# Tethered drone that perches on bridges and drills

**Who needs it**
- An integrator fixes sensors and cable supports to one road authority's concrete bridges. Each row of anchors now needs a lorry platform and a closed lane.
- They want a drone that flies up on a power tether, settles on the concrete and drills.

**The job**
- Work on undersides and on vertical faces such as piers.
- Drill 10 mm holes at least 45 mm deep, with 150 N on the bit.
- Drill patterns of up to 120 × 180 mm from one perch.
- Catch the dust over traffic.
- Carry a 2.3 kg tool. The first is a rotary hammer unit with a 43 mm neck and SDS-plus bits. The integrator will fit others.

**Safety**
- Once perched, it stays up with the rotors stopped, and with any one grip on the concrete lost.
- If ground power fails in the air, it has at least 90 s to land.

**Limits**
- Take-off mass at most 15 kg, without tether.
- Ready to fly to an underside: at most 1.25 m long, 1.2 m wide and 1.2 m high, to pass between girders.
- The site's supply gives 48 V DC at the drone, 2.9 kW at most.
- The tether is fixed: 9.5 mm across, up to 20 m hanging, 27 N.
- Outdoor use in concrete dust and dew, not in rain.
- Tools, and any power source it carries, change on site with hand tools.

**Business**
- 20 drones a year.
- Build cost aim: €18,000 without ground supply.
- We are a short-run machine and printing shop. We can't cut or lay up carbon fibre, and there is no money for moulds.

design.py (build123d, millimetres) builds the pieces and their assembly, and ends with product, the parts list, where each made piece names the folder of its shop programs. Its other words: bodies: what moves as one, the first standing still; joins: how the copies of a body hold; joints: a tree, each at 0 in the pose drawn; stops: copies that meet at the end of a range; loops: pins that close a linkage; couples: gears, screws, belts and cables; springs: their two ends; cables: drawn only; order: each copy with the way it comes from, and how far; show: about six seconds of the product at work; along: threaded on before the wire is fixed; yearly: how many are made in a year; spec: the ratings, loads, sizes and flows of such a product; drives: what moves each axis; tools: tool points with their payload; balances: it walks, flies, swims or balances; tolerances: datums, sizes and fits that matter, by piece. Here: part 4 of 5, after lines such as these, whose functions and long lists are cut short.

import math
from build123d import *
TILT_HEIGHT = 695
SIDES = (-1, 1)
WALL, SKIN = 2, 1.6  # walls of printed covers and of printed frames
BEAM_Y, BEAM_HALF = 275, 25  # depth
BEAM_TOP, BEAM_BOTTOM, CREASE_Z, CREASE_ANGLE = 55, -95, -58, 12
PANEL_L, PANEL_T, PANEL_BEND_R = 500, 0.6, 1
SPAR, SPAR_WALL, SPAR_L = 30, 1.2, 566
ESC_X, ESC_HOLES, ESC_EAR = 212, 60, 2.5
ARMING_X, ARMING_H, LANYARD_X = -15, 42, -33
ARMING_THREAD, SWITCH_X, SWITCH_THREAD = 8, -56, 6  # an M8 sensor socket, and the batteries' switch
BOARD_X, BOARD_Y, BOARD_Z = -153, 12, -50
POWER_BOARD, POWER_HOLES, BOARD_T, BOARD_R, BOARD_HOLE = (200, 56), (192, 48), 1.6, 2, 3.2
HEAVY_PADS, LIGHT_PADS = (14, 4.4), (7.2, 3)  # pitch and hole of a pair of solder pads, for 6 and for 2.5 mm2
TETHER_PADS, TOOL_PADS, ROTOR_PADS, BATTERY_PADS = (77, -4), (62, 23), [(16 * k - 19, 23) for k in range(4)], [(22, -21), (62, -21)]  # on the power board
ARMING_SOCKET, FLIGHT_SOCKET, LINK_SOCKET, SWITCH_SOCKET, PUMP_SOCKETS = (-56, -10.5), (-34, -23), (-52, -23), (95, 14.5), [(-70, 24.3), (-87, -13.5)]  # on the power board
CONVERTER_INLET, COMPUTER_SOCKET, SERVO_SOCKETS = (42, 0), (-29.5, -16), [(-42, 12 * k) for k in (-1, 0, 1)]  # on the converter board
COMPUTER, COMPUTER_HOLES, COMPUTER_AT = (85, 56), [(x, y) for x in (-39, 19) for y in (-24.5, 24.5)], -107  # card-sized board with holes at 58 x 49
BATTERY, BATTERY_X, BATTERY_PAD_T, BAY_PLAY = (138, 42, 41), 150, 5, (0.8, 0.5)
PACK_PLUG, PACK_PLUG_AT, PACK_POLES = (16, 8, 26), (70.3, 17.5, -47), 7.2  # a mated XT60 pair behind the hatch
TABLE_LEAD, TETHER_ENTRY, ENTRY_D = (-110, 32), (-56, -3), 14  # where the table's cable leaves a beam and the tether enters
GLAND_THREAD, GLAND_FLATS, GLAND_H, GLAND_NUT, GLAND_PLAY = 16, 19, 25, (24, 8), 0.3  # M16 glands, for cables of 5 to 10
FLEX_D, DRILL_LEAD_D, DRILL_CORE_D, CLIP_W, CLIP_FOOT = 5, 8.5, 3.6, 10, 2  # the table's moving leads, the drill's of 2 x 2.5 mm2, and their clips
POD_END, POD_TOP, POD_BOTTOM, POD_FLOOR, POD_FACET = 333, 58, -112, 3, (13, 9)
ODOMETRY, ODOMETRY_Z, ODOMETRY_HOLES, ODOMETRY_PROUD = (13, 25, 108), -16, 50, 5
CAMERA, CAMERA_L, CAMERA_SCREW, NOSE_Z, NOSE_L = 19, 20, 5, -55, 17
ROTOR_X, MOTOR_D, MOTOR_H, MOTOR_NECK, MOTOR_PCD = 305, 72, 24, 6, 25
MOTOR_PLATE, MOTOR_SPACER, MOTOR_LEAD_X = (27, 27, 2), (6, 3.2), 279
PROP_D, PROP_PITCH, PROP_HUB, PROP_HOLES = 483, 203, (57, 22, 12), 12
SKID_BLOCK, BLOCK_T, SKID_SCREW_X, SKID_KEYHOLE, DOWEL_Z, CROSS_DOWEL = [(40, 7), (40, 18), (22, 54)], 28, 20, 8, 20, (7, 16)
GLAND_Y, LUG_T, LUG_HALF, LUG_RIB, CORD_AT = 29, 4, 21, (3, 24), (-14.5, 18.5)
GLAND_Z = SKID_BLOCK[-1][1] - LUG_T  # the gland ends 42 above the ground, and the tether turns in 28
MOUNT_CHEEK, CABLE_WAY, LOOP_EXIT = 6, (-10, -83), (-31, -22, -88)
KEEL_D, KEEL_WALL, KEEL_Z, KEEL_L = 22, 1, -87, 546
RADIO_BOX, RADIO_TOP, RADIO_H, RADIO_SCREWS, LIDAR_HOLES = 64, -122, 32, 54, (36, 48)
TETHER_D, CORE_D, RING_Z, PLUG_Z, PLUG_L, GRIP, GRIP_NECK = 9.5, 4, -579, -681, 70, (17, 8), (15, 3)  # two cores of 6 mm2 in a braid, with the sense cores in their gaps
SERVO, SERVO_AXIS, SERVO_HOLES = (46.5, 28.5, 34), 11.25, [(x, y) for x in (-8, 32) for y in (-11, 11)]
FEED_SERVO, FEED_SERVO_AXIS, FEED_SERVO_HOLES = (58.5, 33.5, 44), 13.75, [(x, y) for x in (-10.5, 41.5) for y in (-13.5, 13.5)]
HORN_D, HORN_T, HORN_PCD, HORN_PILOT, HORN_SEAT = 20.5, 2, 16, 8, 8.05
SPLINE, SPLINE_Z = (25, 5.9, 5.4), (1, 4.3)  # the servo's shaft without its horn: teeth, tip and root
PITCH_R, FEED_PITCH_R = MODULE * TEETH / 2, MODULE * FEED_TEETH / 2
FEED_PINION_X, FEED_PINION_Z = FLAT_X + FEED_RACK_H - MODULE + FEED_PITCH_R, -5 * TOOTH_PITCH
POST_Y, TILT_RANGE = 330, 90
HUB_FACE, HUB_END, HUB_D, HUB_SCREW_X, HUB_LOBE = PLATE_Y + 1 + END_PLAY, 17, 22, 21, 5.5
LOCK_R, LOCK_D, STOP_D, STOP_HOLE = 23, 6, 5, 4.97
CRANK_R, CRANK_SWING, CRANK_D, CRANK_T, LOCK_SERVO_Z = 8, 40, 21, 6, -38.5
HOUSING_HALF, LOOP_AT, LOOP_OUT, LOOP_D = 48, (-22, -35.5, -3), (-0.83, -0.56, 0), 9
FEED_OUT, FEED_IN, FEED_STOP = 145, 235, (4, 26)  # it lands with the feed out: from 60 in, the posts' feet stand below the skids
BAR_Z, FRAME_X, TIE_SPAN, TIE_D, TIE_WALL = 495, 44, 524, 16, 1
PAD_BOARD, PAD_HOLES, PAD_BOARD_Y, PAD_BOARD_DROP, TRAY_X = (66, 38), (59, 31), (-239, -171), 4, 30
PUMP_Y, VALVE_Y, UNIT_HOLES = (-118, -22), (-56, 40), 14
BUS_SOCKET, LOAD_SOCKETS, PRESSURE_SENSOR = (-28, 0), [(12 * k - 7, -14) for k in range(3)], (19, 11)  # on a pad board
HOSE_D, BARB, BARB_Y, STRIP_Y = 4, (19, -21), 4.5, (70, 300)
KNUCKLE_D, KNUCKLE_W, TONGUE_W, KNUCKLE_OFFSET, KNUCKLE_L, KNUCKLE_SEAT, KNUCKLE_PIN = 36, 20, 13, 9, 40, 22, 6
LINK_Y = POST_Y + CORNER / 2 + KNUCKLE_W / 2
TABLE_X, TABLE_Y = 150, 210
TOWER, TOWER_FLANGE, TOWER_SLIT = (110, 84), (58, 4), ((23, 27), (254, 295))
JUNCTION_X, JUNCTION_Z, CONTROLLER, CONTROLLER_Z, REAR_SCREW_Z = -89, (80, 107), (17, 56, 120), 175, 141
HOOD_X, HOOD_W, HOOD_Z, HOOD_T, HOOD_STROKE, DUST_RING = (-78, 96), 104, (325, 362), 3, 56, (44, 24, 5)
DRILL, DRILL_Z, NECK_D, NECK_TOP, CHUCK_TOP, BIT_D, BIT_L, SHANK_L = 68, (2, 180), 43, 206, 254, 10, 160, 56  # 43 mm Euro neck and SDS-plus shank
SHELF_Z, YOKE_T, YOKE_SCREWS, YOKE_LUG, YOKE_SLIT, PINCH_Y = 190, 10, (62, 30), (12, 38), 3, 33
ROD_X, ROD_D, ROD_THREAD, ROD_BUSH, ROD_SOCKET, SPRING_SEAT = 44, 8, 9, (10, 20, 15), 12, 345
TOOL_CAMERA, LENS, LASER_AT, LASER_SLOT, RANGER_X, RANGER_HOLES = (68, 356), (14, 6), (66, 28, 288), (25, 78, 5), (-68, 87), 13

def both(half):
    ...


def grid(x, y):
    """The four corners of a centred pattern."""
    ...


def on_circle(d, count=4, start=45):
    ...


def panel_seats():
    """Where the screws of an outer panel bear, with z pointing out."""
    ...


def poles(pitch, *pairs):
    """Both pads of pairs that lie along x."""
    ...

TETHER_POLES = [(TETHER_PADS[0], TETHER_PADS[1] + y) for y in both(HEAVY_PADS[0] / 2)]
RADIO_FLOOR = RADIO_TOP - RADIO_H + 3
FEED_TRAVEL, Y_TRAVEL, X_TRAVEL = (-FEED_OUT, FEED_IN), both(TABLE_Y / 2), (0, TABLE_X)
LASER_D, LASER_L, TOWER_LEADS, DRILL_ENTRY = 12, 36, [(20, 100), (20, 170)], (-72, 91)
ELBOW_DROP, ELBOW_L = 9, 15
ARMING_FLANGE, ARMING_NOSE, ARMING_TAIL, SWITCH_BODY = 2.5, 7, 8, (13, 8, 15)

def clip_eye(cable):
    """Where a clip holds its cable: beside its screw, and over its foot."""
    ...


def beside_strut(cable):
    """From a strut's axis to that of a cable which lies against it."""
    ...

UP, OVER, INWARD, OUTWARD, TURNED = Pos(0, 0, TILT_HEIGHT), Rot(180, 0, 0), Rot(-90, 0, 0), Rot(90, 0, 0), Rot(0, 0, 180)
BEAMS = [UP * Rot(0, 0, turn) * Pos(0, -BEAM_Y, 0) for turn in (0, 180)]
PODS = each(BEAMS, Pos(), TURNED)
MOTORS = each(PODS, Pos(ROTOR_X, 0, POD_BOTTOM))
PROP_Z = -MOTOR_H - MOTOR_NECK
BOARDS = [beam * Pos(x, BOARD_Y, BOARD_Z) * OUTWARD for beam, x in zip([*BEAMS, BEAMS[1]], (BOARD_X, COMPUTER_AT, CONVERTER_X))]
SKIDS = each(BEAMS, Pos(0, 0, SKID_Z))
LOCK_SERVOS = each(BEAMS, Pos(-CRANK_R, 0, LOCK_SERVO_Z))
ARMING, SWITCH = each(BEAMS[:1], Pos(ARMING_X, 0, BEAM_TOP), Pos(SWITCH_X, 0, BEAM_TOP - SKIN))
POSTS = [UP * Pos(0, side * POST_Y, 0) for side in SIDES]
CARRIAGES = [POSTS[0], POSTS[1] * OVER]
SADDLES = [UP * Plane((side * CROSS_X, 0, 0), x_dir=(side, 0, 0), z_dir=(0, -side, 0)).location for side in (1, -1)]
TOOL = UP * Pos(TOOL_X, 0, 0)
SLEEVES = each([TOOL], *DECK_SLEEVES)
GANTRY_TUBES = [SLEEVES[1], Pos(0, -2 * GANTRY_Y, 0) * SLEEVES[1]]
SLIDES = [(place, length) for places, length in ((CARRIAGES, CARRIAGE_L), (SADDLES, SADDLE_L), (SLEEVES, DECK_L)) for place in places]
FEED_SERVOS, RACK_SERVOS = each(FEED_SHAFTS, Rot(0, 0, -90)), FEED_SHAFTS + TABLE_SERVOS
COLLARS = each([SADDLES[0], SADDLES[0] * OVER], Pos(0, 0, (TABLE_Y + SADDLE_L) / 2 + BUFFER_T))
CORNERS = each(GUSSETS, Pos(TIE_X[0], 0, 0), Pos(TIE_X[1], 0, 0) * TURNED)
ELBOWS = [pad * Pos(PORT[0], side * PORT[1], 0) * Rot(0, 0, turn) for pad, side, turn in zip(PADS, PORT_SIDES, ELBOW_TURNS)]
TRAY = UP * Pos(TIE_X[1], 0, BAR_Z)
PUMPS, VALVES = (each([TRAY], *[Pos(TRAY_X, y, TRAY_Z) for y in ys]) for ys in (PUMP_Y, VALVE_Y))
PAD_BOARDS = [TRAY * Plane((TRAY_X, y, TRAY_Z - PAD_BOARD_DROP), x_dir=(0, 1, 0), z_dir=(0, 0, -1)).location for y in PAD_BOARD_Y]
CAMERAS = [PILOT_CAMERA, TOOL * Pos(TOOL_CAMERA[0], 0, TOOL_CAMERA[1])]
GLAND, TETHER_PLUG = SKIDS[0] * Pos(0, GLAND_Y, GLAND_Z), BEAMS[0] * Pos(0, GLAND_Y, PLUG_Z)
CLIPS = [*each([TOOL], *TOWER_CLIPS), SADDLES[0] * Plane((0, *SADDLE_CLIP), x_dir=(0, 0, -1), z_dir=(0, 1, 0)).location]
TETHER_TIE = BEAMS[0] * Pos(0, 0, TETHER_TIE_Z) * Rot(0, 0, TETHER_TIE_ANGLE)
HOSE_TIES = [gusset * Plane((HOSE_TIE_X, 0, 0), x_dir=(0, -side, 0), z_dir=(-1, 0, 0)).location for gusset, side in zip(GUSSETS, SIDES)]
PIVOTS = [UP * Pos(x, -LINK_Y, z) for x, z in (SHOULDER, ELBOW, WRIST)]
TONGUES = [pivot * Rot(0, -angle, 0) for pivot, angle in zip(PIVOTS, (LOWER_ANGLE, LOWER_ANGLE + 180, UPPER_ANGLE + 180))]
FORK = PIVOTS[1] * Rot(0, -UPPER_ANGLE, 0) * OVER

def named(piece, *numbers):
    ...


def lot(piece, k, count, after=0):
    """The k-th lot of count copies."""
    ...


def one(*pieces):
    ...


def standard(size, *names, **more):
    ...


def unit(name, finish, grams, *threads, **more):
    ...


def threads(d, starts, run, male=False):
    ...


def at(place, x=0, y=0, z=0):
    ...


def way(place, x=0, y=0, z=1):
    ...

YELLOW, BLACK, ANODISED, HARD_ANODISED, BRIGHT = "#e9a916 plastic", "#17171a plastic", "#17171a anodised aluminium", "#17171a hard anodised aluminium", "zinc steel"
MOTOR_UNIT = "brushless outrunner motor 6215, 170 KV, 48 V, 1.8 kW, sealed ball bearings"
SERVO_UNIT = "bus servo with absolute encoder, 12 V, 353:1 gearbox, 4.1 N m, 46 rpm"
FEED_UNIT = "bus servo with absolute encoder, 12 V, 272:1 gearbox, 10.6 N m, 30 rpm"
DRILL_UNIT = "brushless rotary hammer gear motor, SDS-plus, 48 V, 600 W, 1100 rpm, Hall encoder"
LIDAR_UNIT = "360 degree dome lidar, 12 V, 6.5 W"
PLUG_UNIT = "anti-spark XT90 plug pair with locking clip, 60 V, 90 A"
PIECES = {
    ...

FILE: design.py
    **standard("ISO4762 M2x12", "Pinion screw, thread lock"),
    **standard("ISO4762 M2.5x6", "Servo screw, thread lock"),
    **standard("ISO4762 M3x8", "Unit screw, thread lock"),
    **standard("ISO4762 M3x10", "Motor screw, thread lock"),
    **standard("ISO4762 M3x18", "Hub screw, thread lock", "Laser screw"),
    **standard("ISO4762 M3x30", "Gusset bolt", finish=BRIGHT),
    **standard("ISO4762 M4x12", "Mounting screw, thread lock"),
    **standard("ISO4762 M4x18", "Yoke screw, thread lock"),
    **standard("ISO4762 M4x20", "Pinch screw, thread lock"),
    **standard("ISO4762 M5x20", "Axle screw, thread lock"),
    **standard("ISO7380 M3x5", "Liner screw, thread lock", "Odometry screw, thread lock"),
    **standard("ISO7380 M3x6", "Shaft screw, thread lock"),
    **standard("ISO7089 M3", "Shaft washer"),
    **standard("ISO7380 M3x10", "Steady screw, thread lock"),
    **standard("ISO7380 M4x8", "Rod screw, thread lock"),
    **standard("ISO7089 M4", "Rod washer"),
    **standard("ISO7380 M4x10", "Plate screw, thread lock", "Keel screw, thread lock", "Hatch screw, with locking patch", "Cradle screw, with locking patch"),
    **standard("ISO7380 M4x16", "Drill screw, thread lock", finish=BRIGHT),
    **standard("ISO4762 M4x16", "Skid screw, thread lock"),
    **standard("ISO7380 M5x16", "End screw, thread lock"),
    **standard("ISO7380 M5x40", "Post screw, thread lock"),
    **standard("ISO7380 M5x45", "Pad bolt"),
    **standard("ISO10642 M2x10", "Crank screw, thread lock"),
    **standard("ISO10642 M3x10", "Housing screw, thread lock"),
    **standard("ISO10642 M4x12", "Hood screw, thread lock"),
    **standard("ISO4026 M4x5", "Collar screw, thread lock"),
    **standard("ISO10511 M3", "Gusset nut", "Laser nut"),
    **standard("ISO7040 M5", "Pad nut"),
    **standard("ISO4035 M16x1.5", "Gland nut", "Lead gland nut"),
    **standard("INSERT M4x8", "Insert"),
    **{name: unit(f"hardened and ground dowel pin ISO 8734, {size}", "stainless steel", grams, material="stainless steel 420")
       for name, size, grams in (("Crank pin", "3 x 10", 0.6), ("Plate dowel", "3 x 10", 0.6), ("Tilt stop", "5 x 16", 2.5), ("Steady pin", "8 x 22", 8.6))},
    "Feed stop": unit("coiled spring pin ISO 8750, 4 x 26", "blackened steel", 1.7, material="stainless spring steel 301"),
    "Post spacer": unit("round spacer 5.3 x 8 x 28", "aluminium", 2, material="aluminium 6061-T6"),
    "Motor spacer": unit("round spacer 3.2 x 6 x 3", "aluminium", 0.2, material="aluminium 6061-T6"),
    **{name: unit("large washer ISO 7093 M5", "stainless steel", 1.5, material="stainless steel 304") for name in ("Post washer", "Saddle washer")},
    "Sealing washer": unit("bonded seal M5, stainless with a nitrile lip", "stainless steel", 0.4, material="stainless steel 304"),
    "Tether gland": {"bought": "GLAND M16", "finish": "red plastic"},
    **standard("GLAND M16", "Lead gland", "Bus gland", finish=BLACK),
    "Blanking plug": unit("blind grommet for an 8 mm hole in a 1.6 mm panel", "black rubber", 0.3, material="rubber EPDM"),
    "Tether plug": unit(PLUG_UNIT, YELLOW, 30),
    "Plug clip": unit(PLUG_UNIT, BLACK, 2),
    "Arming plug": unit("M8 shorting plug with screw ring, four gold poles, IP67, 30 V", BLACK, 6, threads(ARMING_THREAD, [(0, 0, ARMING_FLANGE)], (0, 0, ARMING_NOSE + 0.5))),
    "Arming socket": unit("M8 panel connector with seal, four gold poles, IP67, 30 V", "steel", 5,
                          threads(ARMING_THREAD, [(0, 0, ARMING_FLANGE)], (0, 0, ARMING_NOSE), True), threads(ARMING_THREAD, [(0, 0, 0)], (0, 0, -ARMING_TAIL), True)),
    "Socket nut": unit("panel nut M8 x 1, with locking patch", "steel", 1.3, threads(ARMING_THREAD, [(0, 0, 0)], (0, 0, 3)), material="stainless steel 304"),
    "Main switch": unit("sealed toggle switch with locking lever, gold contacts, IP67, 60 V, 0.1 A", BLACK, 6, threads(SWITCH_THREAD, [(0, 0, 0)], (0, 0, 7), True)),
    "Switch nut": unit("sealing panel nut M6 x 0.75", "blackened steel", 1.5, threads(SWITCH_THREAD, [(0, 0, 0)], (0, 0, 4.5)), material="stainless steel 304"),
    "Battery plug": unit("XT60 plug pair with two signal pins, 60 V, 60 A", YELLOW, 9),
    "Relief ring": unit("strain relief clamp for 9.5 mm cable", "white plastic", 2, material="PA6"),
    "Relief grip": unit("potting boot with cord collar for 9.5 mm cable, 500 N", "#b8902a plastic", 3, material="PA6"),
    "Cable clip": unit("P-clip for 5 mm cable", BLACK, 0.5, material="PA6"),
    "Drill lead clip": unit("P-clip for 8.5 mm cable", BLACK, 0.8, material="PA6"),
    **{name: unit("cable tie 140 x 3.6, weatherproof and heat stabilised, 180 N", BLACK, 0.5, material="PA6", flexible=True) for name in ("Tether tie", "Hose tie")},
    "Link pin": unit("grooved pin 6 x 20, one end knurled", "stainless steel", 4.5, material="stainless steel 304"),
    "Cross dowel": unit("cross dowel nut M4, 7 x 16", "blackened steel", 4, threads(4, [(0, 0, -CROSS_DOWEL[0] / 2)], (0, 0, CROSS_DOWEL[0])), material="stainless steel 304"),
    "Motor stator": unit(MOTOR_UNIT, ANODISED, 220, threads(3, [(*p, 0) for p in on_circle(MOTOR_PCD)], (0, 0, -6.5))),
    "Motor rotor": unit(MOTOR_UNIT, ANODISED, 135, threads(3, [(0, y, PROP_Z) for y in both(PROP_HOLES / 2)], (0, 0, 8))),
    "Propeller CCW": unit("folding propeller 19 x 8 inch, CCW", "#26262a plastic", 52),
    "Propeller CW": unit("folding propeller 19 x 8 inch, CW", "#26262a plastic", 52),
    "Speed controller": unit("reversing brushless speed controller with opto-isolated input, 52 V, 40 A", ANODISED, 50),
    "Servo": unit(SERVO_UNIT, BLACK, 74, threads(2.5, [(*p, 0) for p in SERVO_HOLES], (0, 0, -5))),
    "Feed servo": unit(FEED_UNIT, BLACK, 159, threads(2.5, [(*p, 0) for p in FEED_SERVO_HOLES], (0, 0, -5))),
    "Servo shaft": unit(FEED_UNIT, "steel", 6, threads(3, [(0, 0, SPLINE_Z[1])], (0, 0, -6.5))),
    "Servo horn": unit(SERVO_UNIT, "aluminium", 8, threads(2, [(*p, HORN_T) for p in on_circle(HORN_PCD)], (0, 0, -4.5))),
    "Backup battery": unit("lithium polymer battery 6S, 22.2 V, 3 Ah, 67 Wh, with balancing protection board and thermistor", "#30343c plastic", 430),
    "Computer": unit("single-board computer 85 x 56 with heat sink and bus shield, 12 V, 8 W", "aluminium", 130),
    "Flight controller": unit("flight controller with inertial sensors, on damping tape, 5 V", BLACK, 35),
    "Receiver": unit("radio receiver 2.4 GHz with a relay output, 5 V", BLACK, 12, threads(6, [(0, 0, 0)], (-7, 0, 0))),
    "Antenna": unit("whip antenna 2.4 GHz with knuckle", BLACK, 10, threads(6, [(0, 0, 0)], (-8, 0, 0), True)),
    "Lidar": unit(LIDAR_UNIT, "aluminium", 240, threads(3, [(*p, 0) for p in grid(*LIDAR_HOLES)], (0, 0, -6))),
    "Lidar window": unit(LIDAR_UNIT, "#2a7f9e plastic", 25),
    "Odometry camera": unit("stereo visual-inertial odometry camera, USB, 1.5 W", BLACK, 55, threads(3, [(0, 0, z) for z in both(ODOMETRY_HOLES / 2)], (4, 0, 0))),
    "Camera": unit("19 mm video camera with 150 degree lens and transmitter, 5 to 12 V, 1.5 W", BLACK, 10, *[threads(2, [(0, side * CAMERA / 2, -CAMERA_SCREW)], (0, -side * 4.5, 0)) for side in SIDES]),
    "Line laser": unit("line laser module 12 mm, 5 V, 5 mW", "brass", 14),
    "Range sensor": unit("time-of-flight range sensor, 5 V", BLACK, 3, threads(2, [(0, y, 0) for y in both(RANGER_HOLES / 2)], (0, 0, -4.5))),
    "Hammer drill": unit(DRILL_UNIT, "#2b2b2e plastic", 1330, threads(4, [(0, -DRILL / 2, REAR_SCREW_Z)], (0, 10, 0))),
    "Drill chuck": unit(DRILL_UNIT, "blackened steel", 210),
    "Drill bit": unit("SDS-plus concrete bit 10 x 160", "steel", 72),
    "Drill controller": unit("brushless motor controller, 48 V, 20 A, with 5 V outlet, sensor inputs and opto-isolated bus", ANODISED, 110),
    "Vacuum pump": unit("diaphragm vacuum pump with check valve, 12 V, 5 W, -60 kPa", "#2b2b2e plastic", 62, threads(3, [(x, 0, 0) for x in both(UNIT_HOLES / 2)], (0, 0, -7))),
    "Vent valve": unit("solenoid valve on a four-port manifold base, normally closed, 12 V, 2 W", "#2b2b2e plastic", 26, threads(3, [(x, 0, 0) for x in both(UNIT_HOLES / 2)], (0, 0, -7))),
    "Hose elbow": unit("push-in elbow M5 for 4 mm hose, with filter", BLACK, 4, threads(5, [(0, 0, 0)], (0, 0, 4), True)),
    "Light strip": unit("status LED strip in silicone, 12 V, 2 W", "#b8ffd0 plastic", 9),
    "Skid cap": unit("ribbed rubber skid cap for 22 mm tube", "black rubber", 14, material="rubber EPDM"),
    "Tie cap": unit("tube end plug for 16 x 1 tube", BLACK, 1, material="TPE"),
    "Eye bolt": unit("eye bolt M4 x 17, stainless, with locking patch", "stainless steel", 4, threads(4, [(0, 0, 0)], (0, 0, -17), True), material="stainless steel 304"),
    "Hinge bush": unit("flanged polymer plain bearing 14 x 16 x 12", "#55585c plastic", 1, material="PA6"),
    "Rod bush": unit("flanged polymer plain bearing 8 x 10 x 20", "#55585c plastic", 1, material="PA6"),
}

POD_NAMES = ["Corner pod-1", "Sensor pod-1", "Corner pod-2", "Camera pod-1"]
PROP_NAMES = ["Propeller CCW-1", "Propeller CW-1", "Propeller CCW-2", "Propeller CW-2"]
TUBE_NAMES = ["Post-1", "Post-2", *one("Driven cross tube", "Idle cross tube", "Driven gantry tube", "Idle gantry tube")]
RACK_NAMES = ["Feed rack-1", "Feed rack-2", "Cross rack-1", "Gantry rack-1"]
HOUSING_NAMES, BLOCK_NAMES, BOARD_NAMES = one("Near housing", "Far housing"), one("Tether block", "Skid block"), [one("Power board"), one("Computer", "Converter board")]
MOUNT_NAMES, FRAME_NAMES = one("Near leg mount", "Far leg mount"), one("Board frame", "Computer frame")
SERVO_NAMES, GLAND_NAMES, CLIP_NAMES = [*lot("Feed servo", 0, 2), *lot("Servo", 0, 4)], one("Lead gland", "Bus gland"), ["Drill lead clip-1", *lot("Cable clip", 0, 3)]
OUTPUTS, PINION_NAMES = [*lot("Servo shaft", 0, 2), *lot("Servo horn", 0, 4)], [*lot("Feed pinion", 0, 2), *lot("Pinion", 0, 2)]
PINIONS, LOCKS = ["near feed pinion", "far feed pinion", "table y pinion", "table x pinion"], ["near lock", "far lock"]
END_SCREW, SERVO_SCREW, PINION_SCREW, ROD_SCREW, HOOD_SCREW = (f"{name} screw, thread lock" for name in ("End", "Servo", "Pinion", "Rod", "Hood"))
PINION_FIXINGS = [*[[[f"Shaft washer-{n}"], [f"Shaft screw, thread lock-{n}"]] for n in (1, 2)], *[[lot(PINION_SCREW, k, 4)] for k in (0, 1)]]


def firsts(*counts):
    """The first copies of pieces, from (piece, count)."""
    return [copy for piece, count in counts for copy in lot(piece, 0, count)]


BODIES = {
    "airframe": [],
    **{f"rotor {k + 1}": [f"Motor rotor-{k + 1}", PROP_NAMES[k], *lot("Hub screw, thread lock", k, 2)] for k in range(4)},
    **{f"{lock} crank": [OUTPUTS[k + 4], f"Lock crank-{k + 1}", f"Crank pin-{k + 1}", *lot("Crank screw, thread lock", k, 4)] for k, lock in enumerate(LOCKS)},
    **{f"{lock} pin": [f"Lock pin-{k + 1}"] for k, lock in enumerate(LOCKS)},
    "carriages": [*HOUSING_NAMES, "Link pin-1",
                  *firsts(("Feed carriage", 2), ("Lock plate", 2), ("Plate screw, thread lock", 8), ("Housing screw, thread lock", 4), ("Hinge axle", 2), ("Axle screw, thread lock", 2),
                          ("Bearing liner", 4), ("Liner screw, thread lock", 4), ("Plate dowel", 4), ("Feed servo", 2), (SERVO_SCREW, 8), ("Pinion steady", 2), ("Steady pin", 2), ("Steady screw, thread lock", 4))],
    **{name: [OUTPUTS[k], PINION_NAMES[k], *sum(PINION_FIXINGS[k], [])] for k, name in enumerate(PINIONS)},
    "pad frame": [*one("Pump tray", "Light strip", "Wrist bracket"), "Link pin-3", *named("Buffer", 3, 4), *lot("Unit screw, thread lock", 0, 8, 4),
                  *firsts(("Post", 2), ("Feed rack", 2), ("Feed stop", 2), ("Post foot", 2), ("Post plug", 4), (END_SCREW, 2), ("Post screw, thread lock", 2), ("Post spacer", 2), ("Post washer", 2),
                          ("Gusset core", 2), ("Gusset plate", 4), ("Gusset bolt", 10), ("Gusset nut", 10), ("Top bar", 2), ("Frame corner", 4), ("Cross tie", 2), ("Tie cap", 3),
                          ("Suction pad", 4), ("Pad seal", 4), ("Pad stop", 16), ("Pad mount", 4), ("Pad rest", 8), ("Sealing washer", 4), ("Pad bolt", 4), ("Pad nut", 4), ("Hose elbow", 4),
                          ("Hose tie", 2), ("Vacuum pump", 2), ("Vent valve", 2), ("Pad board", 2), ("Board screw", 8), ("Bracket screw", 2))],
    "lower link": ["Link tongue-1", "Link tongue-2", "Lower link tube-1"],
    "upper link": ["Link fork-1", "Link tongue-3", "Upper link tube-1", "Link pin-2"],
    "gantry": [*one("Driven saddle", "Idle saddle", "Driven gantry tube", "Idle gantry tube", "Gantry rack"), SERVO_NAMES[2], *lot(SERVO_SCREW, 2, 4), *lot("Bearing liner", 1, 4), *lot("Sleeve screw", 0, 4),
               *lot("Tube plug", 1, 4), *lot(END_SCREW, 0, 4, 6), *lot("Saddle washer", 0, 4), *named("Buffer", 5, 6), CLIP_NAMES[3], "Clip screw-4"],
    "tool": [*one("Tool carriage", "Tool tower", "Hammer drill", "Drill controller", "Drill screw, thread lock", "Drill yoke", "Pinch screw, thread lock"), SERVO_NAMES[3], *CLIP_NAMES[:3],
             *lot(SERVO_SCREW, 3, 4), *lot("Bearing liner", 2, 4), *lot("Sleeve screw", 1, 4), *lot("Insert", 0, 8, 4), *lot("Mounting screw, thread lock", 1, 4),
             *lot("Case screw", 2, 2), *firsts(("Yoke screw, thread lock", 4), ("Rod bush", 2), ("Hood spring", 2), ("Line laser", 2), ("Laser screw", 2), ("Laser nut", 2), ("Clip screw", 3))],
    "spindle": one("Drill chuck", "Drill bit"),
    "hood": [*one("Dust hood", "Dust ring", "Dust wiper"), "Camera-2", "Camera screw, thread lock-3",
             *firsts(("Hood rod", 2), ("Rod washer", 2), (ROD_SCREW, 2), (HOOD_SCREW, 2), ("Range sensor", 2), ("Sensor screw, thread lock", 4))],
}

JOINS = [
    *[[other, pod_name, "glue"] for k, pod_name in enumerate(POD_NAMES) for other in (f"Spar-{k // 2 + 1}", f"Motor plate-{k + 1}")],
    *[[f"{a}-{n}", f"{b}-{n}", how] for n in (1, 2) for a, b, how in (
        ("Spar", "Battery frame", "glue"), ("Battery pad", "Battery frame", "glue"), ("Steady pin", "Pinion steady", "press"), ("Feed stop", "Post", "press"),
        ("Post", "Gusset core", "glue"), ("Tilt stop", "Hinge hub", "press"), ("Crank pin", "Lock crank", "press"), ("Top bar", "Gusset core", "glue"))],
    *[[*ends, "glue"] for k, mount in enumerate(MOUNT_NAMES) for ends in ((f"Spar-{k + 1}", mount), (f"Spar-{k + 1}", FRAME_NAMES[k]), (f"Leg-{k + 1}", mount), (f"Leg-{k + 1}", BLOCK_NAMES[k]))],
    *[["Keel-1", other, "glue"] for other in one("Near leg mount", "Sensor hanger")],
    *[["Driven saddle-1", other, "glue"] for other in TUBE_NAMES[4:]],
    *[[f"Post plug-{k + 1}", TUBE_NAMES[k // 2], "glue"] for k in range(4)],
    *[[f"Tube plug-{k + 1}", TUBE_NAMES[k // 2 + 2], "glue"] for k in range(8)],
    *[[rack_name, TUBE_NAMES[k], "glue"] for rack_name, k in zip(RACK_NAMES, (0, 1, 2, 4))],
    *[[f"Buffer-{k + 1}", seat, "glue"] for k, seat in enumerate([*lot("Stop collar", 0, 2), "Post foot-1", "Post foot-2", "Idle saddle-1", "Driven saddle-1"])],
    *[join for k in range(4) for join in (
        [f"Hinge bush-{k + 1}", f"Hinge hub-{k // 2 + 1}", "press"], [f"Skid cap-{k + 1}", f"Skid-{k // 2 + 1}", "press"], [f"Pad seal-{k + 1}", f"Suction pad-{k + 1}", "glue"],
        [f"Frame corner-{k + 1}", f"Top bar-{k // 2 + 1}", "glue"], [f"Frame corner-{k + 1}", f"Cross tie-{k % 2 + 1}", "glue"])],
    *[[f"Pad rest-{k + 1}", other, "glue"] for k in range(8) for other in (f"Suction pad-{k // 2 + 1}", f"Top bar-{k // 4 + 1}")],
    *[[f"Pad stop-{k + 1}", f"Suction pad-{k // 4 + 1}", "glue"] for k in range(16)],
    # The knurled inserts are melted in, not pressed cold
    *[[f"Insert-{k + 1}", seat, "press"] for k, seat in enumerate(POD_NAMES + 4 * ["Tool carriage-1"] + 4 * ["Tool tower-1"] + named("Battery frame", 1, 1, 2, 2) + MOUNT_NAMES + ["Sensor hanger-1"]
                                                                + 2 * MOUNT_NAMES[:1] + 2 * MOUNT_NAMES[1:])],
    *[[f"Plate dowel-{k + 1}", f"Feed carriage-{k // 2 + 1}", "press"] for k in range(4)],
    *[[plug, frame, "snap"] for k, frame in enumerate(("Battery frame-1", FRAME_NAMES[0], "Battery frame-2", FRAME_NAMES[1])) for plug in lot("Blanking plug", k, 2)],
    *[[f"Battery frame-{k + 1}", frame, "glue"] for k, frame in enumerate(FRAME_NAMES)],
    *[["Tool tower-1", laser, "clamp"] for laser in lot("Line laser", 0, 2)],
    *[[f"Tie cap-{k + 1}", f"Cross tie-{k // 2 + 1}", "press"] for k in range(3)],
    *[[f"Link pin-{k + 1}", fork, "press"] for k, fork in enumerate(one("Near housing", "Link fork", "Wrist bracket"))],
    *[[bush, "Drill yoke-1", "press"] for bush in lot("Rod bush", 0, 2)],
    ["Link tongue-1", "Lower link tube-1", "glue"], ["Link tongue-2", "Lower link tube-1", "glue"], ["Link tongue-3", "Upper link tube-1", "glue"], ["Link fork-1", "Upper link tube-1", "glue"],
    ["Pump tray-1", "Cross tie-2", "glue"], ["Light strip-1", "Cross tie-2", "glue"], ["Relief grip-1", "Tether plug-1", "glue"],
    ["Tether tie-1", "Leg-1", "tie"], *[[f"Hose tie-{n}", f"Top bar-{n}", "tie"] for n in (1, 2)],
    ["Dust ring-1", "Dust hood-1", "glue"], ["Dust wiper-1", "Dust hood-1", "glue"], ["Drill yoke-1", "Hammer drill-1", "clamp"],
    ["Flight controller-1", "Radio box-1", "glue"],  # on double-sided damping tape
    ["Drill bit-1", "Drill chuck-1", "snap"],  # locking balls hold it until the sleeve is pulled back, and let it slide with each blow
]

UNLOCKED = {lock: CRANK_SWING for lock in LOCKS}
PINION_RADII = 2 * [FEED_PITCH_R] + 2 * [PITCH_R]
PER_MM = [math.degrees(1 / radius) for radius in PINION_RADII]

JOINTS = [
    *[{"name": f"rotor {k + 1}", "type": "hinge", "on": "airframe", "moves": f"rotor {k + 1}", "at": at(motor, z=-10), "axis": [0, 0, 1]} for k, motor in enumerate(MOTORS)],
    *[{"name": lock, "type": "hinge", "on": "airframe", "moves": f"{lock} crank", "at": at(servo), "axis": way(servo), "range": [0, CRANK_SWING]} for lock, servo in zip(LOCKS, LOCK_SERVOS)],
    *[{"name": f"{lock} pin", "type": "slide", "on": "airframe", "moves": f"{lock} pin", "at": at(beam, 0, HUB_FACE + 6, -LOCK_R), "axis": way(beam, 0, 1, 0)} for lock, beam in zip(LOCKS, BEAMS)],
    {"name": "tilt", "type": "hinge", "on": "airframe", "moves": "carriages", "at": at(BEAMS[0]), "axis": [0, -1, 0], "range": [0, TILT_RANGE], "after": {**UNLOCKED, "feed": -FEED_OUT},
     "holds_by": ["Lock pin-1", "Lock plate-1"]},
    {"name": "feed", "type": "slide", "on": "carriages", "moves": "pad frame", "at": at(POSTS[0]), "axis": [0, 0, -1], "range": list(FEED_TRAVEL), "after": {"tilt": 0}},
    {"name": "link shoulder", "type": "hinge", "on": "carriages", "moves": "lower link", "at": at(PIVOTS[0]), "axis": [0, -1, 0]},
    {"name": "link elbow", "type": "hinge", "on": "lower link", "moves": "upper link", "at": at(PIVOTS[1]), "axis": [0, -1, 0]},
    {"name": "table y", "type": "slide", "on": "airframe", "moves": "gantry", "at": at(SADDLES[0]), "axis": [0, 1, 0], "range": list(Y_TRAVEL)},
    {"name": "table x", "type": "slide", "on": "gantry", "moves": "tool", "at": at(SLEEVES[1]), "axis": [1, 0, 0], "range": list(X_TRAVEL)},
    *[{"name": name, "type": "hinge", "on": body, "moves": name, "at": at(servo), "axis": way(servo)} for name, body, servo in zip(PINIONS, ("carriages", "carriages", "gantry", "tool"), RACK_SERVOS)],
    {"name": "spindle", "type": "hinge", "on": "tool", "moves": "spindle", "at": at(TOOL, z=NECK_TOP - 10), "axis": [0, 0, 1]},
    {"name": "hood", "type": "slide", "on": "tool", "moves": "hood", "at": at(TOOL, ROD_X, 0, SHELF_Z), "axis": [0, 0, -1], "range": [0, HOOD_STROKE]},
]

# With the tool in the near left corner the near post takes 135 N of that, and its liners add 55 N at a friction of 0.2: 190 N, of the 210 N that each servo is rated.
SERVO_DRIVE, FEED_DRIVE = (0.82, 2.6, 276), (2.1, 3.4, 180)  # N m, for good and at the current limit of 1.5 A, and degrees a second
RACK_DRIVES = [{"rated": round(rated * 1000 / radius), "peak": round(peak * 1000 / radius), "speed": round(speed / per_mm), "brake": False}
               for (rated, peak, speed), radius, per_mm in zip(2 * [FEED_DRIVE] + 2 * [SERVO_DRIVE], PINION_RADII, PER_MM)]

# With the frame tilted the tool is parked opposite frame and tether, and the worst rotor lifts 54 N at 1.3 N m; with the tool at home it would be 60 N. At 7200 rpm a rotor gives 69 N at least.
PARKED = {"table x": TABLE_X, "table y": Y_TRAVEL[1]}

DRIVES = [
    *[{"joint": f"rotor {n}", "by": [f"Motor stator-{n}", f"Motor rotor-{n}"], "rated": 1.5, "peak": 2.2, "speed": 43200} for n in (1, 2, 3, 4)],
    *[{"joint": joint, "by": [SERVO_NAMES[k], OUTPUTS[k]], **RACK_DRIVES[k]} for k, joint in enumerate(("feed", "feed", "table y", "table x"))],
    *[{"joint": lock, "by": [SERVO_NAMES[k], OUTPUTS[k]], **dict(zip(("rated", "peak", "speed"), SERVO_DRIVE))} for k, lock in enumerate(LOCKS, 4)],
    {"joint": "spindle", "by": one("Hammer drill", "Drill chuck"), "rated": 3, "peak": 8, "speed": 6600},
]

X, Y, Z = Vector(1, 0, 0), Vector(0, 1, 0), Vector(0, 0, 1)


def put(names, side=None, travel=40):
    return {"put": [names] if isinstance(names, str) else names, **({"from": list(side), "travel": travel} if side else {})}


def built(name, steps, side=None, travel=40):
    """Steps done aside, and the group's way in."""
    return [{"group": name, "steps": steps}, put(f"@{name}", side, travel)]


def pair(piece, k, side, travel=30):
    """The k-th two copies, which go in from opposite sides."""
    return [put(copy, side * sign, travel) for copy, sign in zip(lot(piece, k, 2), SIDES)]


def panel_steps(k):
    n, out = k // 2 + 1, Vector(way(PODS[k], 0, -1, 0))
    skin = built(f"skin {n}", [put(f"Inner panel-{n}"), put(GLAND_NAMES[k // 2], out), put(f"Lead gland nut-{n}", -out)], out, 20) if k % 2 else [put(f"Outer panel-{n}", out, 20)]
    return [*skin, *[put(lot("Panel screw", 2 * k + row, 6), way(PODS[k] * panel_seats()[6 * row]), 15) for row in (0, 1)]]


def pod_steps(k):
    n, end = k + 1, Vector(way(PODS[k], 1, 0, 0))
    sensors = {1: [put("Odometry camera-1", end), put(lot("Odometry screw, thread lock", 0, 2), -end, 85)], 3: [put("Camera-1", end), *pair("Camera screw, thread lock", 0, Vector(way(CAMERAS[0], 0, 1, 0)))]}
    return built(f"pod {n}", [put(POD_NAMES[k]), {"put": [f"Motor plate-{n}"], "path": [list(Z * 130), list(end * 3), list(Z * 50)]},
                              put(lot("Motor spacer", k, 4), -Z), put([f"Motor stator-{n}", f"Motor rotor-{n}"], -Z), put(lot("Motor screw, thread lock", k, 4), Z, 180),
                              put(f"Insert-{n}", Z), *sensors.get(k, []), put(f"Pod lid-{n}", Z), put(f"Eye bolt-{n}", Z)], end, 60)


def beam_steps(k):
    n, right, inward = k + 1, Vector(way(BEAMS[k], 1, 0, 0)), Vector(way(BEAMS[k], 0, 1, 0))
    fittings = [put("Arming socket-1", Z), put("Socket nut-1", -Z, 15), {"put": ["Main switch-1"], "path": [list(-Z * 28), list(-Y * 45)]}, put("Switch nut-1", Z)]
    frame = [put(FRAME_NAMES[k], -right, 260)] if k else built("board frame", [put(FRAME_NAMES[k]), *fittings], -right, 260)
    return built(f"beam {n}", [
        put(f"Spar-{n}"), *built(f"mount {n}", [put(MOUNT_NAMES[k]), put(f"Insert-{n + 16}", -Z), put(lot("Insert", k, 2, 19), inward)], right, 330),
        *built(f"hub {n}", [put(f"Hinge hub-{n}"), *pair("Hinge bush", k, inward), put(f"Tilt stop-{n}", -inward)], -inward, 60),
        put(lot("Mounting screw, thread lock", k, 2), inward, 50), put(f"Battery frame-{n}", right, 260), *frame,
        put(lot("Speed controller", k, 2), -inward, 50), put(lot("Controller screw", k, 4), Z, 50), put(lot("Blanking plug", k, 4), Z, 10), put(BOARD_NAMES[k], -inward, 50),
        put(lot("Computer screw", 0, 4) + lot("Board screw", 0, 4, 14) if k else lot("Board screw", 0, 6, 8), -inward, 50), put(lot("Insert", k, 2, 12), inward), put(f"Battery pad-{n}", inward, 60),
        *pod_steps(2 * k), *pod_steps(2 * k + 1), *panel_steps(2 * k + 1), put(f"Leg-{n}", -Z, 60),
    ], Y if k else None, 60)


def lock_steps(k):
    """The lock's drive goes into the finished airframe, and comes out of it the same way."""
    n, inward = k + 1, way(BEAMS[k], 0, 1, 0)
    return [*built(f"lock drive {n}", [put(f"Lock cradle-{n}"), put([SERVO_NAMES[k + 4], OUTPUTS[k + 4]], -Z), put(lot(SERVO_SCREW, k + 4, 4), Z),
                                       *built(f"crank {n}", [put(f"Lock crank-{n}"), put(f"Crank pin-{n}", Z)], Z), put(lot("Crank screw, thread lock", k, 4), Z), put(f"Lock pin-{n}", Z)], inward, 65),
            put(lot("Cradle screw, with locking patch", k, 2), inward, 15)]


def battery_steps(k):
    inward = way(BEAMS[k], 0, 1, 0)
    return [put(f"Backup battery-{k + 1}", inward, 55), put(f"Battery plug-{k + 1}", inward, 15), put(f"Battery hatch-{k + 1}", inward, 15), put(lot("Hatch screw, with locking patch", k, 2), inward, 15)]


def skid_steps(k):
    n, right, inward = k + 1, Vector(way(BEAMS[k], 1, 0, 0)), Vector(way(BEAMS[k], 0, 1, 0))
    return [put(BLOCK_NAMES[k], -Z, 50), put(lot("Cross dowel", k, 2), -inward), put(f"Skid-{n}", -Z), put(lot("Skid screw, thread lock", k, 2), -Z), *pair("Skid cap", k, -right, 45)]


def liner_steps(k):
    place = SLIDES[k][0]
    return [*pair("Bearing liner", k, Vector(way(place))), put(lot("Liner screw, thread lock", k, 2) if k < 2 else lot("Sleeve screw", k - 2, 2), way(place, 0, -1, 0), 15)]


def servo_steps(k):
    return [put([SERVO_NAMES[k], OUTPUTS[k]], way(RACK_SERVOS[k], z=-1), 20), put(lot(SERVO_SCREW, k, 4), way(RACK_SERVOS[k]))]


def pinion_steps(k):
    return [put(names, way(RACK_SERVOS[k])) for names in (PINION_NAMES[k], *PINION_FIXINGS[k])]


def clip_steps(k):
    return [put(copy, way(CLIPS[k]), 15) for copy in (CLIP_NAMES[k], f"Clip screw-{k + 1}")]


def tube_steps(k, rack_name=None):
    place = (POSTS + SADDLES + GANTRY_TUBES)[k]
    return [put(TUBE_NAMES[k]), *pair(*(("Post plug", k) if k < 2 else ("Tube plug", k - 2)), Vector(way(place))), *([put(rack_name, way(place, 1, 0, 0), 10)] if rack_name else [])]


def collar_steps(k):
    return [put(f"Buffer-{k + 1}", way(COLLARS[k]), 120), put(f"Stop collar-{k + 1}", way(COLLARS[k]), 120), put(f"Collar screw, thread lock-{k + 1}", way(COLLARS[k], -1, 0, 0), 15)]


def table_steps():
    return built("table", [
        put("Tool carriage-1"), put(lot("Insert", 1, 4), Z), *liner_steps(4), *liner_steps(5), *servo_steps(3),
        *built("driven gantry tube", tube_steps(4, "Gantry rack-1"), X, 180), *built("idle gantry tube", tube_steps(5), X, 180), *pinion_steps(3), *pair("Buffer", 2, X, 50),
        *built("driven saddle", [put("Driven saddle-1"), *liner_steps(2), *servo_steps(2), *clip_steps(3)], X, 50), *built("idle saddle", [put("Idle saddle-1"), *liner_steps(3)], -X, 50),
        put(named("Saddle washer", 1, 3), -X), put(named("Saddle washer", 2, 4), X), put(named(END_SCREW, 7, 9), -X), put(named(END_SCREW, 8, 10), X),
        *built("driven cross tube", tube_steps(2, "Cross rack-1"), Y, 380), *built("idle cross tube", tube_steps(3), Y, 380), *pinion_steps(2), *collar_steps(0), *collar_steps(1),
    ], Y, 60)


def pad_steps(k):
    n = k + 1
    return [put(f"Frame corner-{n}", way(CORNERS[k], -1, 0, 0)), put([f"Pad mount-{n}", *lot("Pad rest", k, 2)], Z),
            *built(f"pad {n}", [put(f"Suction pad-{n}"), put([f"Pad seal-{n}", *lot("Pad stop", k, 4)], Z), put(f"Hose elbow-{n}", -Z)], Z),
            put(f"Sealing washer-{n}", Z), put(f"Pad bolt-{n}", Z, 60), put(f"Pad nut-{n}", -Z)]


def post_steps(k):
    n, inward = k + 1, Vector(way(BEAMS[k], 0, 1, 0))
    return [*built(f"post {n}", [
        *tube_steps(k, f"Feed rack-{n}"),
        *built(f"carriage {n}", [put(f"Feed carriage-{n}"), put(lot("Plate dowel", k, 2), inward), *servo_steps(k), *liner_steps(k),
                                 put(HOUSING_NAMES[k], -inward, 90), *pair("Housing screw, thread lock", k, Vector(way(CARRIAGES[k])))], -Z, 320),
        *pinion_steps(k), *built(f"steady {n}", [put(f"Pinion steady-{n}"), put(f"Steady pin-{n}", -inward)], inward), put(lot("Steady screw, thread lock", k, 2), inward),
        put(f"Lock plate-{n}", inward), put(lot("Plate screw, thread lock", k, 4), inward),
        put(f"Buffer-{n + 2}", -Z, 80), put(f"Post foot-{n}", -Z, 80), put(f"{END_SCREW}-{n}", -Z, 50), put(f"Feed stop-{n}", inward),
        put(f"Gusset core-{n}", Z, 80), put(f"Top bar-{n}", X, 300), put(f"Post spacer-{n}", Z), put(f"Post washer-{n}", Z), put(f"Post screw, thread lock-{n}", Z, 50),
        *pair("Gusset plate", k, inward), put(lot("Gusset bolt", k, 5), -inward), put(lot("Gusset nut", k, 5), inward), *pad_steps(2 * k), *pad_steps(2 * k + 1),
    ], -inward, 50), put(f"Hinge axle-{n}", inward, 65), put(f"Axle screw, thread lock-{n}", inward, 70)]


ORDER = [
    *beam_steps(0), *table_steps(),
    *built("keel", [put("Keel-1"), *built("hanger", [put("Sensor hanger-1"), put("Insert-19", Z)], Y, 310), put("Keel screw, thread lock-3", Z)], Y, 50), *beam_steps(1),
    put(lot("Keel screw, thread lock", 0, 2), -Z), put(named(END_SCREW, 4, 5), -Y), put(named(END_SCREW, 3, 6), Y), *panel_steps(0), *panel_steps(2), *skid_steps(0), *skid_steps(1),
    put("Tether gland-1", -Z, 20), put("Gland nut-1", Z, 20), *lock_steps(0), *lock_steps(1),
    *built("sensor box", [put("Radio box-1"), put(one("Lidar", "Lidar window"), -Z), put(lot("Unit screw, thread lock", 0, 4), Z), put("Receiver-1", Z), put("Antenna-1", X, 20), put("Flight controller-1", Z)], -Z),
    put(lot("Case screw", 0, 4), Z, 15),
    *post_steps(0), put("Cross tie-1", Y),
    *built("pump tie", [put("Cross tie-2"), *built("tray", [put("Pump tray-1"), put(lot("Vacuum pump", 0, 2) + lot("Vent valve", 0, 2), -Z), put(lot("Unit screw, thread lock", 0, 8, 4), Z, 15),
                                                            put(lot("Pad board", 0, 2), -Z), put(lot("Board screw", 0, 8), -Z)], -Y, 420), put("Light strip-1", -Z)], Y),
    *post_steps(1), put("Tie cap-1", -Y), put(named("Tie cap", 2, 3), Y),
    *built("side link", [put("Lower link tube-1"), *pair("Link tongue", 0, Vector(way(TONGUES[0], 1, 0, 0))),
                         *built("upper link", [put("Upper link tube-1"), put("Link fork-1", way(FORK, -1, 0, 0)), put("Link tongue-3", way(FORK, 1, 0, 0))], way(FORK, 1, 0, 1)),
                         put("Link pin-2", -Y), put("Wrist bracket-1", way(FORK, 1, 0, 0)), put("Link pin-3", -Y)], X, 60),
    put("Link pin-1", -Y), put(lot("Bracket screw", 0, 2), -Y),
    *built("tool", [put("Tool tower-1"), put(lot("Insert", 2, 4), Z, 125), put(one("Hammer drill", "Drill chuck"), -Z, 270), put("Drill screw, thread lock-1", -Y),
                    *built("yoke", [put("Drill yoke-1"), put(lot("Rod bush", 0, 2), Z)], Z, 130), put("Pinch screw, thread lock-1", X, 70), put(lot("Yoke screw, thread lock", 0, 4), Z, 125),
                    *[step for n in (1, 2) for step in built(f"rod {n}", [put(f"Hood rod-{n}"), put(f"Rod washer-{n}", -Z), put(f"{ROD_SCREW}-{n}", -Z)], -Z, 360)],
                    put("Drill controller-1", -X), put(named("Case screw", 5, 6), -X), put(lot("Line laser", 0, 2), Z), *pair("Laser screw", 0, Y), *pair("Laser nut", 0, -Y, 10), put("Drill bit-1", Z, 105)], Z, 70),
    put(lot("Mounting screw, thread lock", 1, 4), Z, 20), *[step for k in range(3) for step in clip_steps(k)], put(lot("Hood spring", 0, 2), Z, 170),

    *built("hood", [put("Dust hood-1"), put("Dust ring-1", Z), put(["Dust wiper-1", "Camera-2", *lot("Range sensor", 0, 2)], -Z), put("Camera screw, thread lock-3", Y, 50),
                    put(lot("Sensor screw, thread lock", 0, 4), Z)], Z, 50), put(lot(HOOD_SCREW, 0, 2), Z),
    {**put(["Tether tie-1", *lot("Hose tie", 0, 2)]), "in_place": "tied"},
    put(PROP_NAMES, -Z), put(lot("Hub screw, thread lock", 0, 8), -Z), *battery_steps(0), *battery_steps(1), put("Arming plug-1", Z, 15),
    *built("plug", [put(one("Tether plug", "Plug clip")), put("Relief grip-1", -Z)], X), put("Relief ring-1", X),  # these hang on the tether and swing with it
]


def lead(d, finish, *runs, bend=3.5):
    """A cable along runs of (body, place, corners ...). Its corners are rounded to so many diameters, where there is room."""
    bodies, corners = zip(*[(body, (place * Pos(*corner)).position) for body, place, *some in runs for corner in some])
    legs = [after - before for before, after in zip(corners, corners[1:])]
    trims = [0, *(bend * d * math.tan(math.radians(a.get_angle(b) / 2)) for a, b in zip(legs, legs[1:])), 0]
    fits = [min(1, leg.length / max(a + b, 1)) for leg, a, b in zip(legs, trims, trims[1:])]
    trims = [trim * min(fits[max(k - 1, 0):k + 1]) for k, trim in enumerate(trims)]
    through = []
    for k, leg in enumerate(legs):
        along = leg.normalized()
        ends = [(bodies[k], corners[k] + along * trims[k]), (bodies[k + 1], corners[k + 1] - along * trims[k + 1])]
        for body, point in ends if leg.length - trims[k] - trims[k + 1] > 0.5 else ends[k > 0:][:1]:
            through.append([body, [round(v, 1) for v in point], [round(v, 3) for v in along]])
    return {"d": d, "finish": finish, "through": through}


def near(*corners):
    return ("airframe", BEAMS[0], *corners)


def far(*corners):
    return ("airframe", BEAMS[1], *corners)


def on_tool(*corners):
    return ("tool", TOOL, *corners)


def on_tray(*corners):
    return ("pad frame", TRAY, *corners)


def from_power(terminal, rise=27):
    return ("airframe", BOARDS[0], (*terminal, BOARD_T), (*terminal, rise))


def from_converter(terminal, rise=28):
    return ("airframe", BOARDS[2], (*terminal, BOARD_T), (*terminal, rise))


def from_computer(z, x=0):
    return far((COMPUTER_X + x, COMPUTER_Y, z), (COMPUTER_X + x, -19, z))


def back(run):
    return (*run[:2], *run[:1:-1])


def keel_mouth(beam, side, x, z):
    """From one side of a leg mount into the keel, in the lane x, z."""
    lane = -x if beam else x
    y, height = CABLE_WAY[0] - math.copysign(2.5, side * lane), CABLE_WAY[1] + 0.7 * z
    return ("airframe", BEAMS[beam], (side * 56, y, CABLE_WAY[1] + 6), (side * 28, y, height), (lane, y, KEEL_Z + z), (lane, 14, KEEL_Z + z))


def along_keel(side, x, z):
    """From the power board's bay to one side of the far leg mount."""
    return [keel_mouth(0, -1, x, z), back(keel_mouth(1, side, x, z))]


def past_spar(side, y=-7, x=74):
    """From the foot of a beam up to a speed controller."""
    return [(side * x, GAP_Y, -50), (side * x, GAP_Y, 24), (side * ESC_IN, y, ESC_Z)]


def from_lock_servo(x):
    """Down from the servo's outer side. These leads have slack to follow the cradle until their plugs come out of the beam."""
    return [(x, -SERVO[1] / 2, LOCK_SERVO_Z - 6), (x, GAP_Y, LOCK_SERVO_Z - 14)]


def hinge_loop(beam):
    """From a lock servo out of its leg mount, and round into the post housing."""
    hand = -SIDES[beam]
    x = BRAID_X * hand
    return lead(LOOP_D, BRAID, ("airframe", BEAMS[beam], *from_lock_servo(x), (x, GAP_Y, -86), (-20 * hand, -15, -87), (-62 * hand, -42, -91), (-92 * hand, -72, -52)),
                ("carriages", POSTS[beam], *[(x, hand * y, z) for x, y, z in INTO_HOUSING]), bend=4)


def battery_leads(beam, k):
    """One pole of a pack: to its plug, and from there to the power board."""
    (x, y, z), pad = PACK_PLUG_AT, poles(HEAVY_PADS[0], BATTERY_PADS[1 - beam])[1 - k]
    x, half, lane = x + SIDES[k] * PACK_POLES / 2, PACK_PLUG[2] / 2, CABLE_WAY[1] + 2.5 - 4.5 * k
    route = along_keel(1, 7.3, 2.2 - 4.4 * k) if beam else [near((-50, -12.5, lane), (50, -6, lane))]
    return [lead(CORE_D, POLES[k], ("airframe", BEAMS[beam], (BATTERY_X - BATTERY[0] / 2, 5 * k - 11, -21), (x, y, -21), (x, y, z + half))),
            lead(CORE_D, POLES[k], from_power(pad, 20 + 4.5 * k), *route, ("airframe", BEAMS[beam], (x, -2, lane), (x, y - 3, lane + 4), (x, y, z - half)))]


def thermistor_lead(beam):
    """From the signal pins of a pack's plug to the flight controller."""
    (x, y, z), side = PACK_PLUG_AT, SIDES[beam]
    return lead(2, LEAD, ("airframe", BEAMS[beam], (x, y, z - PACK_PLUG[2] / 2), (x, y - 2, -76), (x, -2, CABLE_WAY[1])), keel_mouth(beam, 1, 0, -8),
                ("airframe", UP, (0, 4.5 * side, KEEL_Z - 8), (0, 4.5 * side, RADIO_FLOOR + 14)))


def vacuum_lead(k):
    """A vacuum circuit's own sheathed pair, in one length from its converter through the near hinge loop's braid and the side link to its pad board. A bus core joins it in the housing."""
    lane, (x, _, z) = 1.6 * SIDES[k], LINK_WAY
    y, socket_y = POST_Y - LINK_Y + lane, PAD_BOARD_Y[k] + BUS_SOCKET[0]
    turn = [(u, GAP_Y + lane, w) for u, w in ((-3, -80), (-3, -46), (BRAID_X, -46), (BRAID_X, -57))]
    in_beam = lead(3, POLES[k], from_power(PUMP_SOCKETS[k], 23 + 3 * k), near((-200, -15, -73 - 3 * k), (-60, -13, -78 - 3 * k), (-20, -11, -82 - 3 * k), *turn), bend=3)
    in_braid = [[body, [u, round(v + lane, 1), w], along] for body, (u, v, w), along in hinge_loop(0)["through"][2:-2]]
    in_link = lead(3, POLES[k], ("carriages", POSTS[0], (-9, y - 3, -3), (4, y, -3), (4, y, 33), (54, y, 33), (54, y, 44)),
                   ("lower link", TONGUES[0], (x, lane, z)), ("lower link", TONGUES[1], (x, lane, z)), ("upper link", FORK, (x, -lane, z)), ("upper link", TONGUES[2], (2, lane, z)),
                   on_tray((30, lane - LINK_Y, -20), (24 - 4 * k, -312, -36 + 4 * k), (8 * k - 96, -310, -36 + 4 * k), (8 * k - 88, -276, -12 - 4 * k), (-14, socket_y - 6, -28), (TRAY_X, socket_y, -28)),
                   ("pad frame", PAD_BOARDS[k], (*BUS_SOCKET, BOARD_T)), bend=5)
    return {**in_beam, "through": in_beam["through"] + in_braid + in_link["through"]}


def load_leads(k):
    """From a pad board to its pump and its valve, and from the second one along the tie and in a loose bow to the light's far end."""
    into = lambda load, x, y, z: ("pad frame", load, (x, y, z - 10), (x, y, z))
    bow = on_tray((-2, STRIP_Y[0], -22), (11, 95, -20), (11, 125, -2), (11, 190, -2), (80, 270, 0), (38, STRIP_Y[1] - 5, -22))
    loads = [[into(PUMPS[k], 0, 38, -25)], [into(VALVES[k], -8, 0, -24)], [bow, into(TRAY, 0, STRIP_Y[1] - 5, -TIE_D / 2 - 3)]][:2 + k]
    return [lead(3, POWER_LEAD, ("pad frame", PAD_BOARDS[k], (*terminal, BOARD_T), (*terminal, 29 + 3 * k + n)), *runs) for n, (terminal, runs) in enumerate(zip(LOAD_SOCKETS, loads))]


def through_clip(k, *spans):
    x, z = clip_eye(FLEX_D if k else DRILL_LEAD_D)
    return ("tool" if k < 3 else "gantry", CLIPS[k], *[(x, y, z) for y in spans])


def through_tie(body, place, cable, *spans):
    """Along a strut, through its cable tie."""
    return (body, place, *[(beside_strut(cable), 0, z) for z in spans])


def round_drill(drop):
    z = TOWER_LEADS[1][1] - drop
    return on_tool((46, 20, z), (32, 37, z), (-32, 37, z), (-46, 15, z), (-TOWER[0] / 2, 10, z))


def hoses(k):
    """Pump k draws on a diagonal pair of pads through its valve's base, where a sensor reads the vacuum. Either pair holds the robot alone."""
    side, (reach, drop), sag = SIDES[k], BARB, 30 + 7 * k
    barb = lambda place, y, out: ("pad frame", place, (math.copysign(reach, out), y, drop), (out, y, drop))
    to_pad = lambda elbow: ("pad frame", elbow, (ELBOW_L + 25, 0, -ELBOW_DROP), (ELBOW_L, 0, -ELBOW_DROP))
    along_bar = on_tray((-34, side * 250, -6)), through_tie("pad frame", HOSE_TIES[k], HOSE_D, -26, 6), on_tray((-390, side * (POST_Y - 18), 0))
    sensor = ("pad frame", PAD_BOARDS[k], (*PRESSURE_SENSOR, sag - drop - PAD_BOARD_DROP), (*PRESSURE_SENSOR, BOARD_T))
    return [lead(HOSE_D, BLACK, barb(PUMPS[k], BARB_Y, 34), back(barb(VALVES[k], -BARB_Y, 34))),
            lead(HOSE_D, BLACK, barb(VALVES[k], side * BARB_Y, -64), *along_bar, to_pad(ELBOWS[2 * k])),
            lead(HOSE_D, BLACK, barb(VALVES[k], -side * BARB_Y, 22 * k - 72), to_pad(ELBOWS[3 - 2 * k])),
            lead(HOSE_D, BLACK, barb(VALVES[k], BARB_Y, 34), ("pad frame", VALVES[k], (34, BARB_Y, drop - sag)), sensor)]


LEAD, POWER_LEAD, BRAID = "black rubber", "red rubber", "#b8902a rubber"
POLES, BRAID_X = (LEAD, POWER_LEAD), 15
GAP_Y, ESC_IN, ESC_Z = -(SPAR / 2 + BEAM_HALF - PANEL_T) / 2, ESC_X - ESC_HOLES / 2 + 5, SPAR / 2 + 7
COMPUTER_X, COMPUTER_Y, PAST_SPAR = COMPUTER_AT + 32, BOARD_Y - 16, BOARD_Y - GAP_Y
INTO_HOUSING = [(-56, -58, -3), (-6, -25, -3), (FEED_PINION_X - FEED_SERVO[1] / 2, -25, -3)]
OUT_OF_BEAM = [(TABLE_LEAD[0], y, TABLE_LEAD[1]) for y in (GAP_Y, BEAM_HALF - GLAND_NUT[1], 75)]
LINK_WAY = (-3.3, 0, KNUCKLE_OFFSET)

#   48 V, 60 A: the ground supply, with its 70 A fuse, holds this voltage at the plug by two sense cores in the tether (2 x 6 mm2, PTFE, up to 20 m). A hover takes 45 to 60 A, drilling 53 A.
#   44.4 V, 3 Ah, 70 A fuse: the two batteries in series, on 6 mm2 cores, behind the main switch. They give only the peaks, and take over if the tether fails. An ideal diode keeps each source out of the other.
#     A charger on the power board brings them to 47.7 V at 0.5 A; the flight controller reads their voltage and both thermistors, and lets it run.
#   Five converters, each behind its own fuse, so that no short takes the flight controller or both pumps:
#     5 V, 0.8 A, on the power board: flight controller and receiver alone, on doubled poles of a latched plug.
#     12 V, 1 A, twice, on the power board: a pad board each (0.8 A), on cores of its own through the near hinge loop and the side link.
#     12 V, 3.3 A, on the converter board: computer, lidar and cameras (1.5 A).
#     12 V, 3.3 A, on the converter board, behind its relay: all six servos, each limited to 1.5 A; no more than two push at a time.
#   5 V from the drill controller: the tool's camera, lasers and range sensors.
# Rotors: a 40 A speed controller each, on its own 40 A fuse and a soldered twisted pair of 2.5 mm2 with thin ETFE walls, commanded by the flight controller through an opto-coupler, and set not to feed the rail when it brakes.
# Drill: drill controller (20 A), fused at 20 A and only from the tether, on a drag-chain cable of 2 x 2.5 mm2; its Hall encoder's cores lie in the motor lead.
# Servos: each has its driver and encoder inside. The converter board gives them supply and bus by three leads: near lock and near feed, far lock and far feed, table x and table y.
#   Feed and table count their turns from a touch on their buffers at low current. The locks are drawn only with the feed out, while both vacuum circuits hold or, with the arming plug out, hands hold the frame.
# Vacuum: each circuit has its own converter, lead, pad board and sensor. Pump, vent valve and light strip have a MOSFET and a fuse each. A pump runs unless its controller rests it; the valves stay shut without power.
# Stop: one chain runs through the receiver's relay, which the button on the pilot's handset opens, and then through the arming plug on the near beam.
#   The button cuts servos and drill, always and without any program; so does the computer's watchdog, also when a feed servo trips or lags.
#   A resistor then brakes the servos, so that the body sinks at about 8 mm/s onto the posts' feet; the pumps keep the robot on the concrete.
#   On the ground and perched, button or plug also cut the rotors. With only the plug out, rotors and drill are dead and the servos work.
#   In flight a latch keeps the rotors on, and an open chain calls for a landing; holding the button makes the flight controller let the latch go.
# Off: press the stop, unscrew the arming plug and turn the main switch off, both outside the rotors' discs, and pull the tether's plug.
# The table's three loops are gripped at both ends, and are too short to hang lower than 50 above the blades.
CABLES = [
    lead(TETHER_D, BRAID, near((0, GLAND_Y, -TILT_HEIGHT), (0, GLAND_Y, PLUG_Z))),
    lead(TETHER_D, BRAID, near((0, GLAND_Y, PLUG_Z + PLUG_L), (0, GLAND_Y, -250)), through_tie("airframe", TETHER_TIE, TETHER_D, -20, 17),
         near((*TETHER_ENTRY, -116), (*TETHER_ENTRY, BEAM_BOTTOM + SKIN))),
    *[lead(CORE_D, finish, from_power(pole, 18 + 4.5 * k), near((x, TETHER_ENTRY[1] - 4 - 4 * k, BOARD_Z + pole[1] - 8), (x, TETHER_ENTRY[1], BEAM_BOTTOM + SKIN)))
      for k, (finish, pole) in enumerate(zip(POLES, TETHER_POLES)) for x in [TETHER_ENTRY[0] + SIDES[k] * CORE_D / 2]],
    lead(2, "white rubber", ("airframe", SKIDS[0], (*CORD_AT, GLAND_Z + LUG_T), (*CORD_AT, -30)), near((-7, GLAND_Y, RING_Z), (0, GLAND_Y + 9, PLUG_Z + PLUG_L), (0, GLAND_Y + 10, PLUG_Z + PLUG_L / 2), (0, GLAND_Y + GRIP[0] / 2, GRIP[1] / 2 - TILT_HEIGHT))),
    # lanyards of the plug's clip and of the arming plug, and the leads of arming socket and main switch
    lead(1.5, LEAD, ("airframe", TETHER_PLUG, (-15, 0, 44), (-19, 0, 56), (-30, 0, 61), (-30, 0, 51), (-16, 0, 42))),
    lead(1.5, LEAD, ("airframe", TETHER_PLUG, (-14, 0, 44), (-16, 0, 56), (-5.5, 0, PLUG_L - 5))),
    lead(2, "#9fc7b0 rubber", near((ARMING_X - 5, 0, BEAM_TOP + ARMING_H - 5), (LANYARD_X, 0, BEAM_TOP + ARMING_H - 13), (LANYARD_X, 0, BEAM_TOP + 4.5)), bend=9),
    lead(3, LEAD, from_power(ARMING_SOCKET, PAST_SPAR), near((-140, GAP_Y, -20), (-135, GAP_Y, 30), (-70, -8, 30), (ARMING_X, 0, 30), (ARMING_X, 0, BEAM_TOP - ARMING_TAIL))),
    lead(2, LEAD, from_power(SWITCH_SOCKET, PAST_SPAR), near((SWITCH_X, GAP_Y, 22), (SWITCH_X, 0, 28)), ("airframe", SWITCH, (0, 0, -SWITCH_BODY[2]))),
    # rotors
    lead(5, POWER_LEAD, from_power(ROTOR_PADS[0], PAST_SPAR), near((-158, GAP_Y, 30), (-165, -10, 30), (-ESC_IN, -7, ESC_Z))),
    lead(5, POWER_LEAD, from_power(ROTOR_PADS[1], PAST_SPAR), near((-122, GAP_Y, 42), (-60, -8, 41), (150, -6, 36), (ESC_IN, -7, ESC_Z))),
    *[lead(5, POWER_LEAD, from_power(terminal), *along_keel(side, -2.7 * side, 6.4), far(*past_spar(side))) for side, terminal in zip(SIDES, ROTOR_PADS[2:])],
    *[lead(5, LEAD, ("airframe", place, (2 * ESC_X - ESC_IN, 7, ESC_Z), (262, 0, 28), (303, 0, 28), (303, 0, -55), (MOTOR_LEAD_X, 0, -88), (MOTOR_LEAD_X, 0, POD_BOTTOM))) for place in PODS],
    *[lead(3, LEAD, ("airframe", beam, (-ESC_IN, 7, ESC_Z), (-160, 6, 22), (-60, 4, 24), (160, 6, 24), (ESC_IN, 7, ESC_Z))) for beam in BEAMS],
    *[lead(3, LEAD, ("airframe", UP, (-3, 1.5 * side, RADIO_FLOOR + 14), (-3, 1.5 * side, KEEL_Z - 6)), back(keel_mouth(beam, -1, -3, -6)), ("airframe", BEAMS[beam], *past_spar(-1, -11, 62)))
      for beam, side in enumerate((1, -1))],
    # batteries
    *[cable for beam in (0, 1) for k in (0, 1) for cable in battery_leads(beam, k)],
    thermistor_lead(0), thermistor_lead(1),
    # flight controller, converter board, computer and sensors
    lead(4, LEAD, from_power(FLIGHT_SOCKET, 28), near((-70, -16, -64)), keel_mouth(0, -1, 2, -6), ("airframe", UP, (2, 2, KEEL_Z - 6), (2, 2, RADIO_FLOOR + 14))),
    lead(4, LEAD, from_power(LINK_SOCKET, 29), near((-110, -17, -60)), *along_keel(-1, -7.3, 2.2), far((-100, -17, -66)), back(from_converter(CONVERTER_INLET, 29))),
    lead(4, LEAD, from_converter(COMPUTER_SOCKET, 24), far((-160, -10, -60), (COMPUTER_AT - COMPUTER[0] / 2 + 3, -14, BOARD_Z - 4), (COMPUTER_AT - COMPUTER[0] / 2 + 3, BOARD_Y - 7, BOARD_Z - 4))),
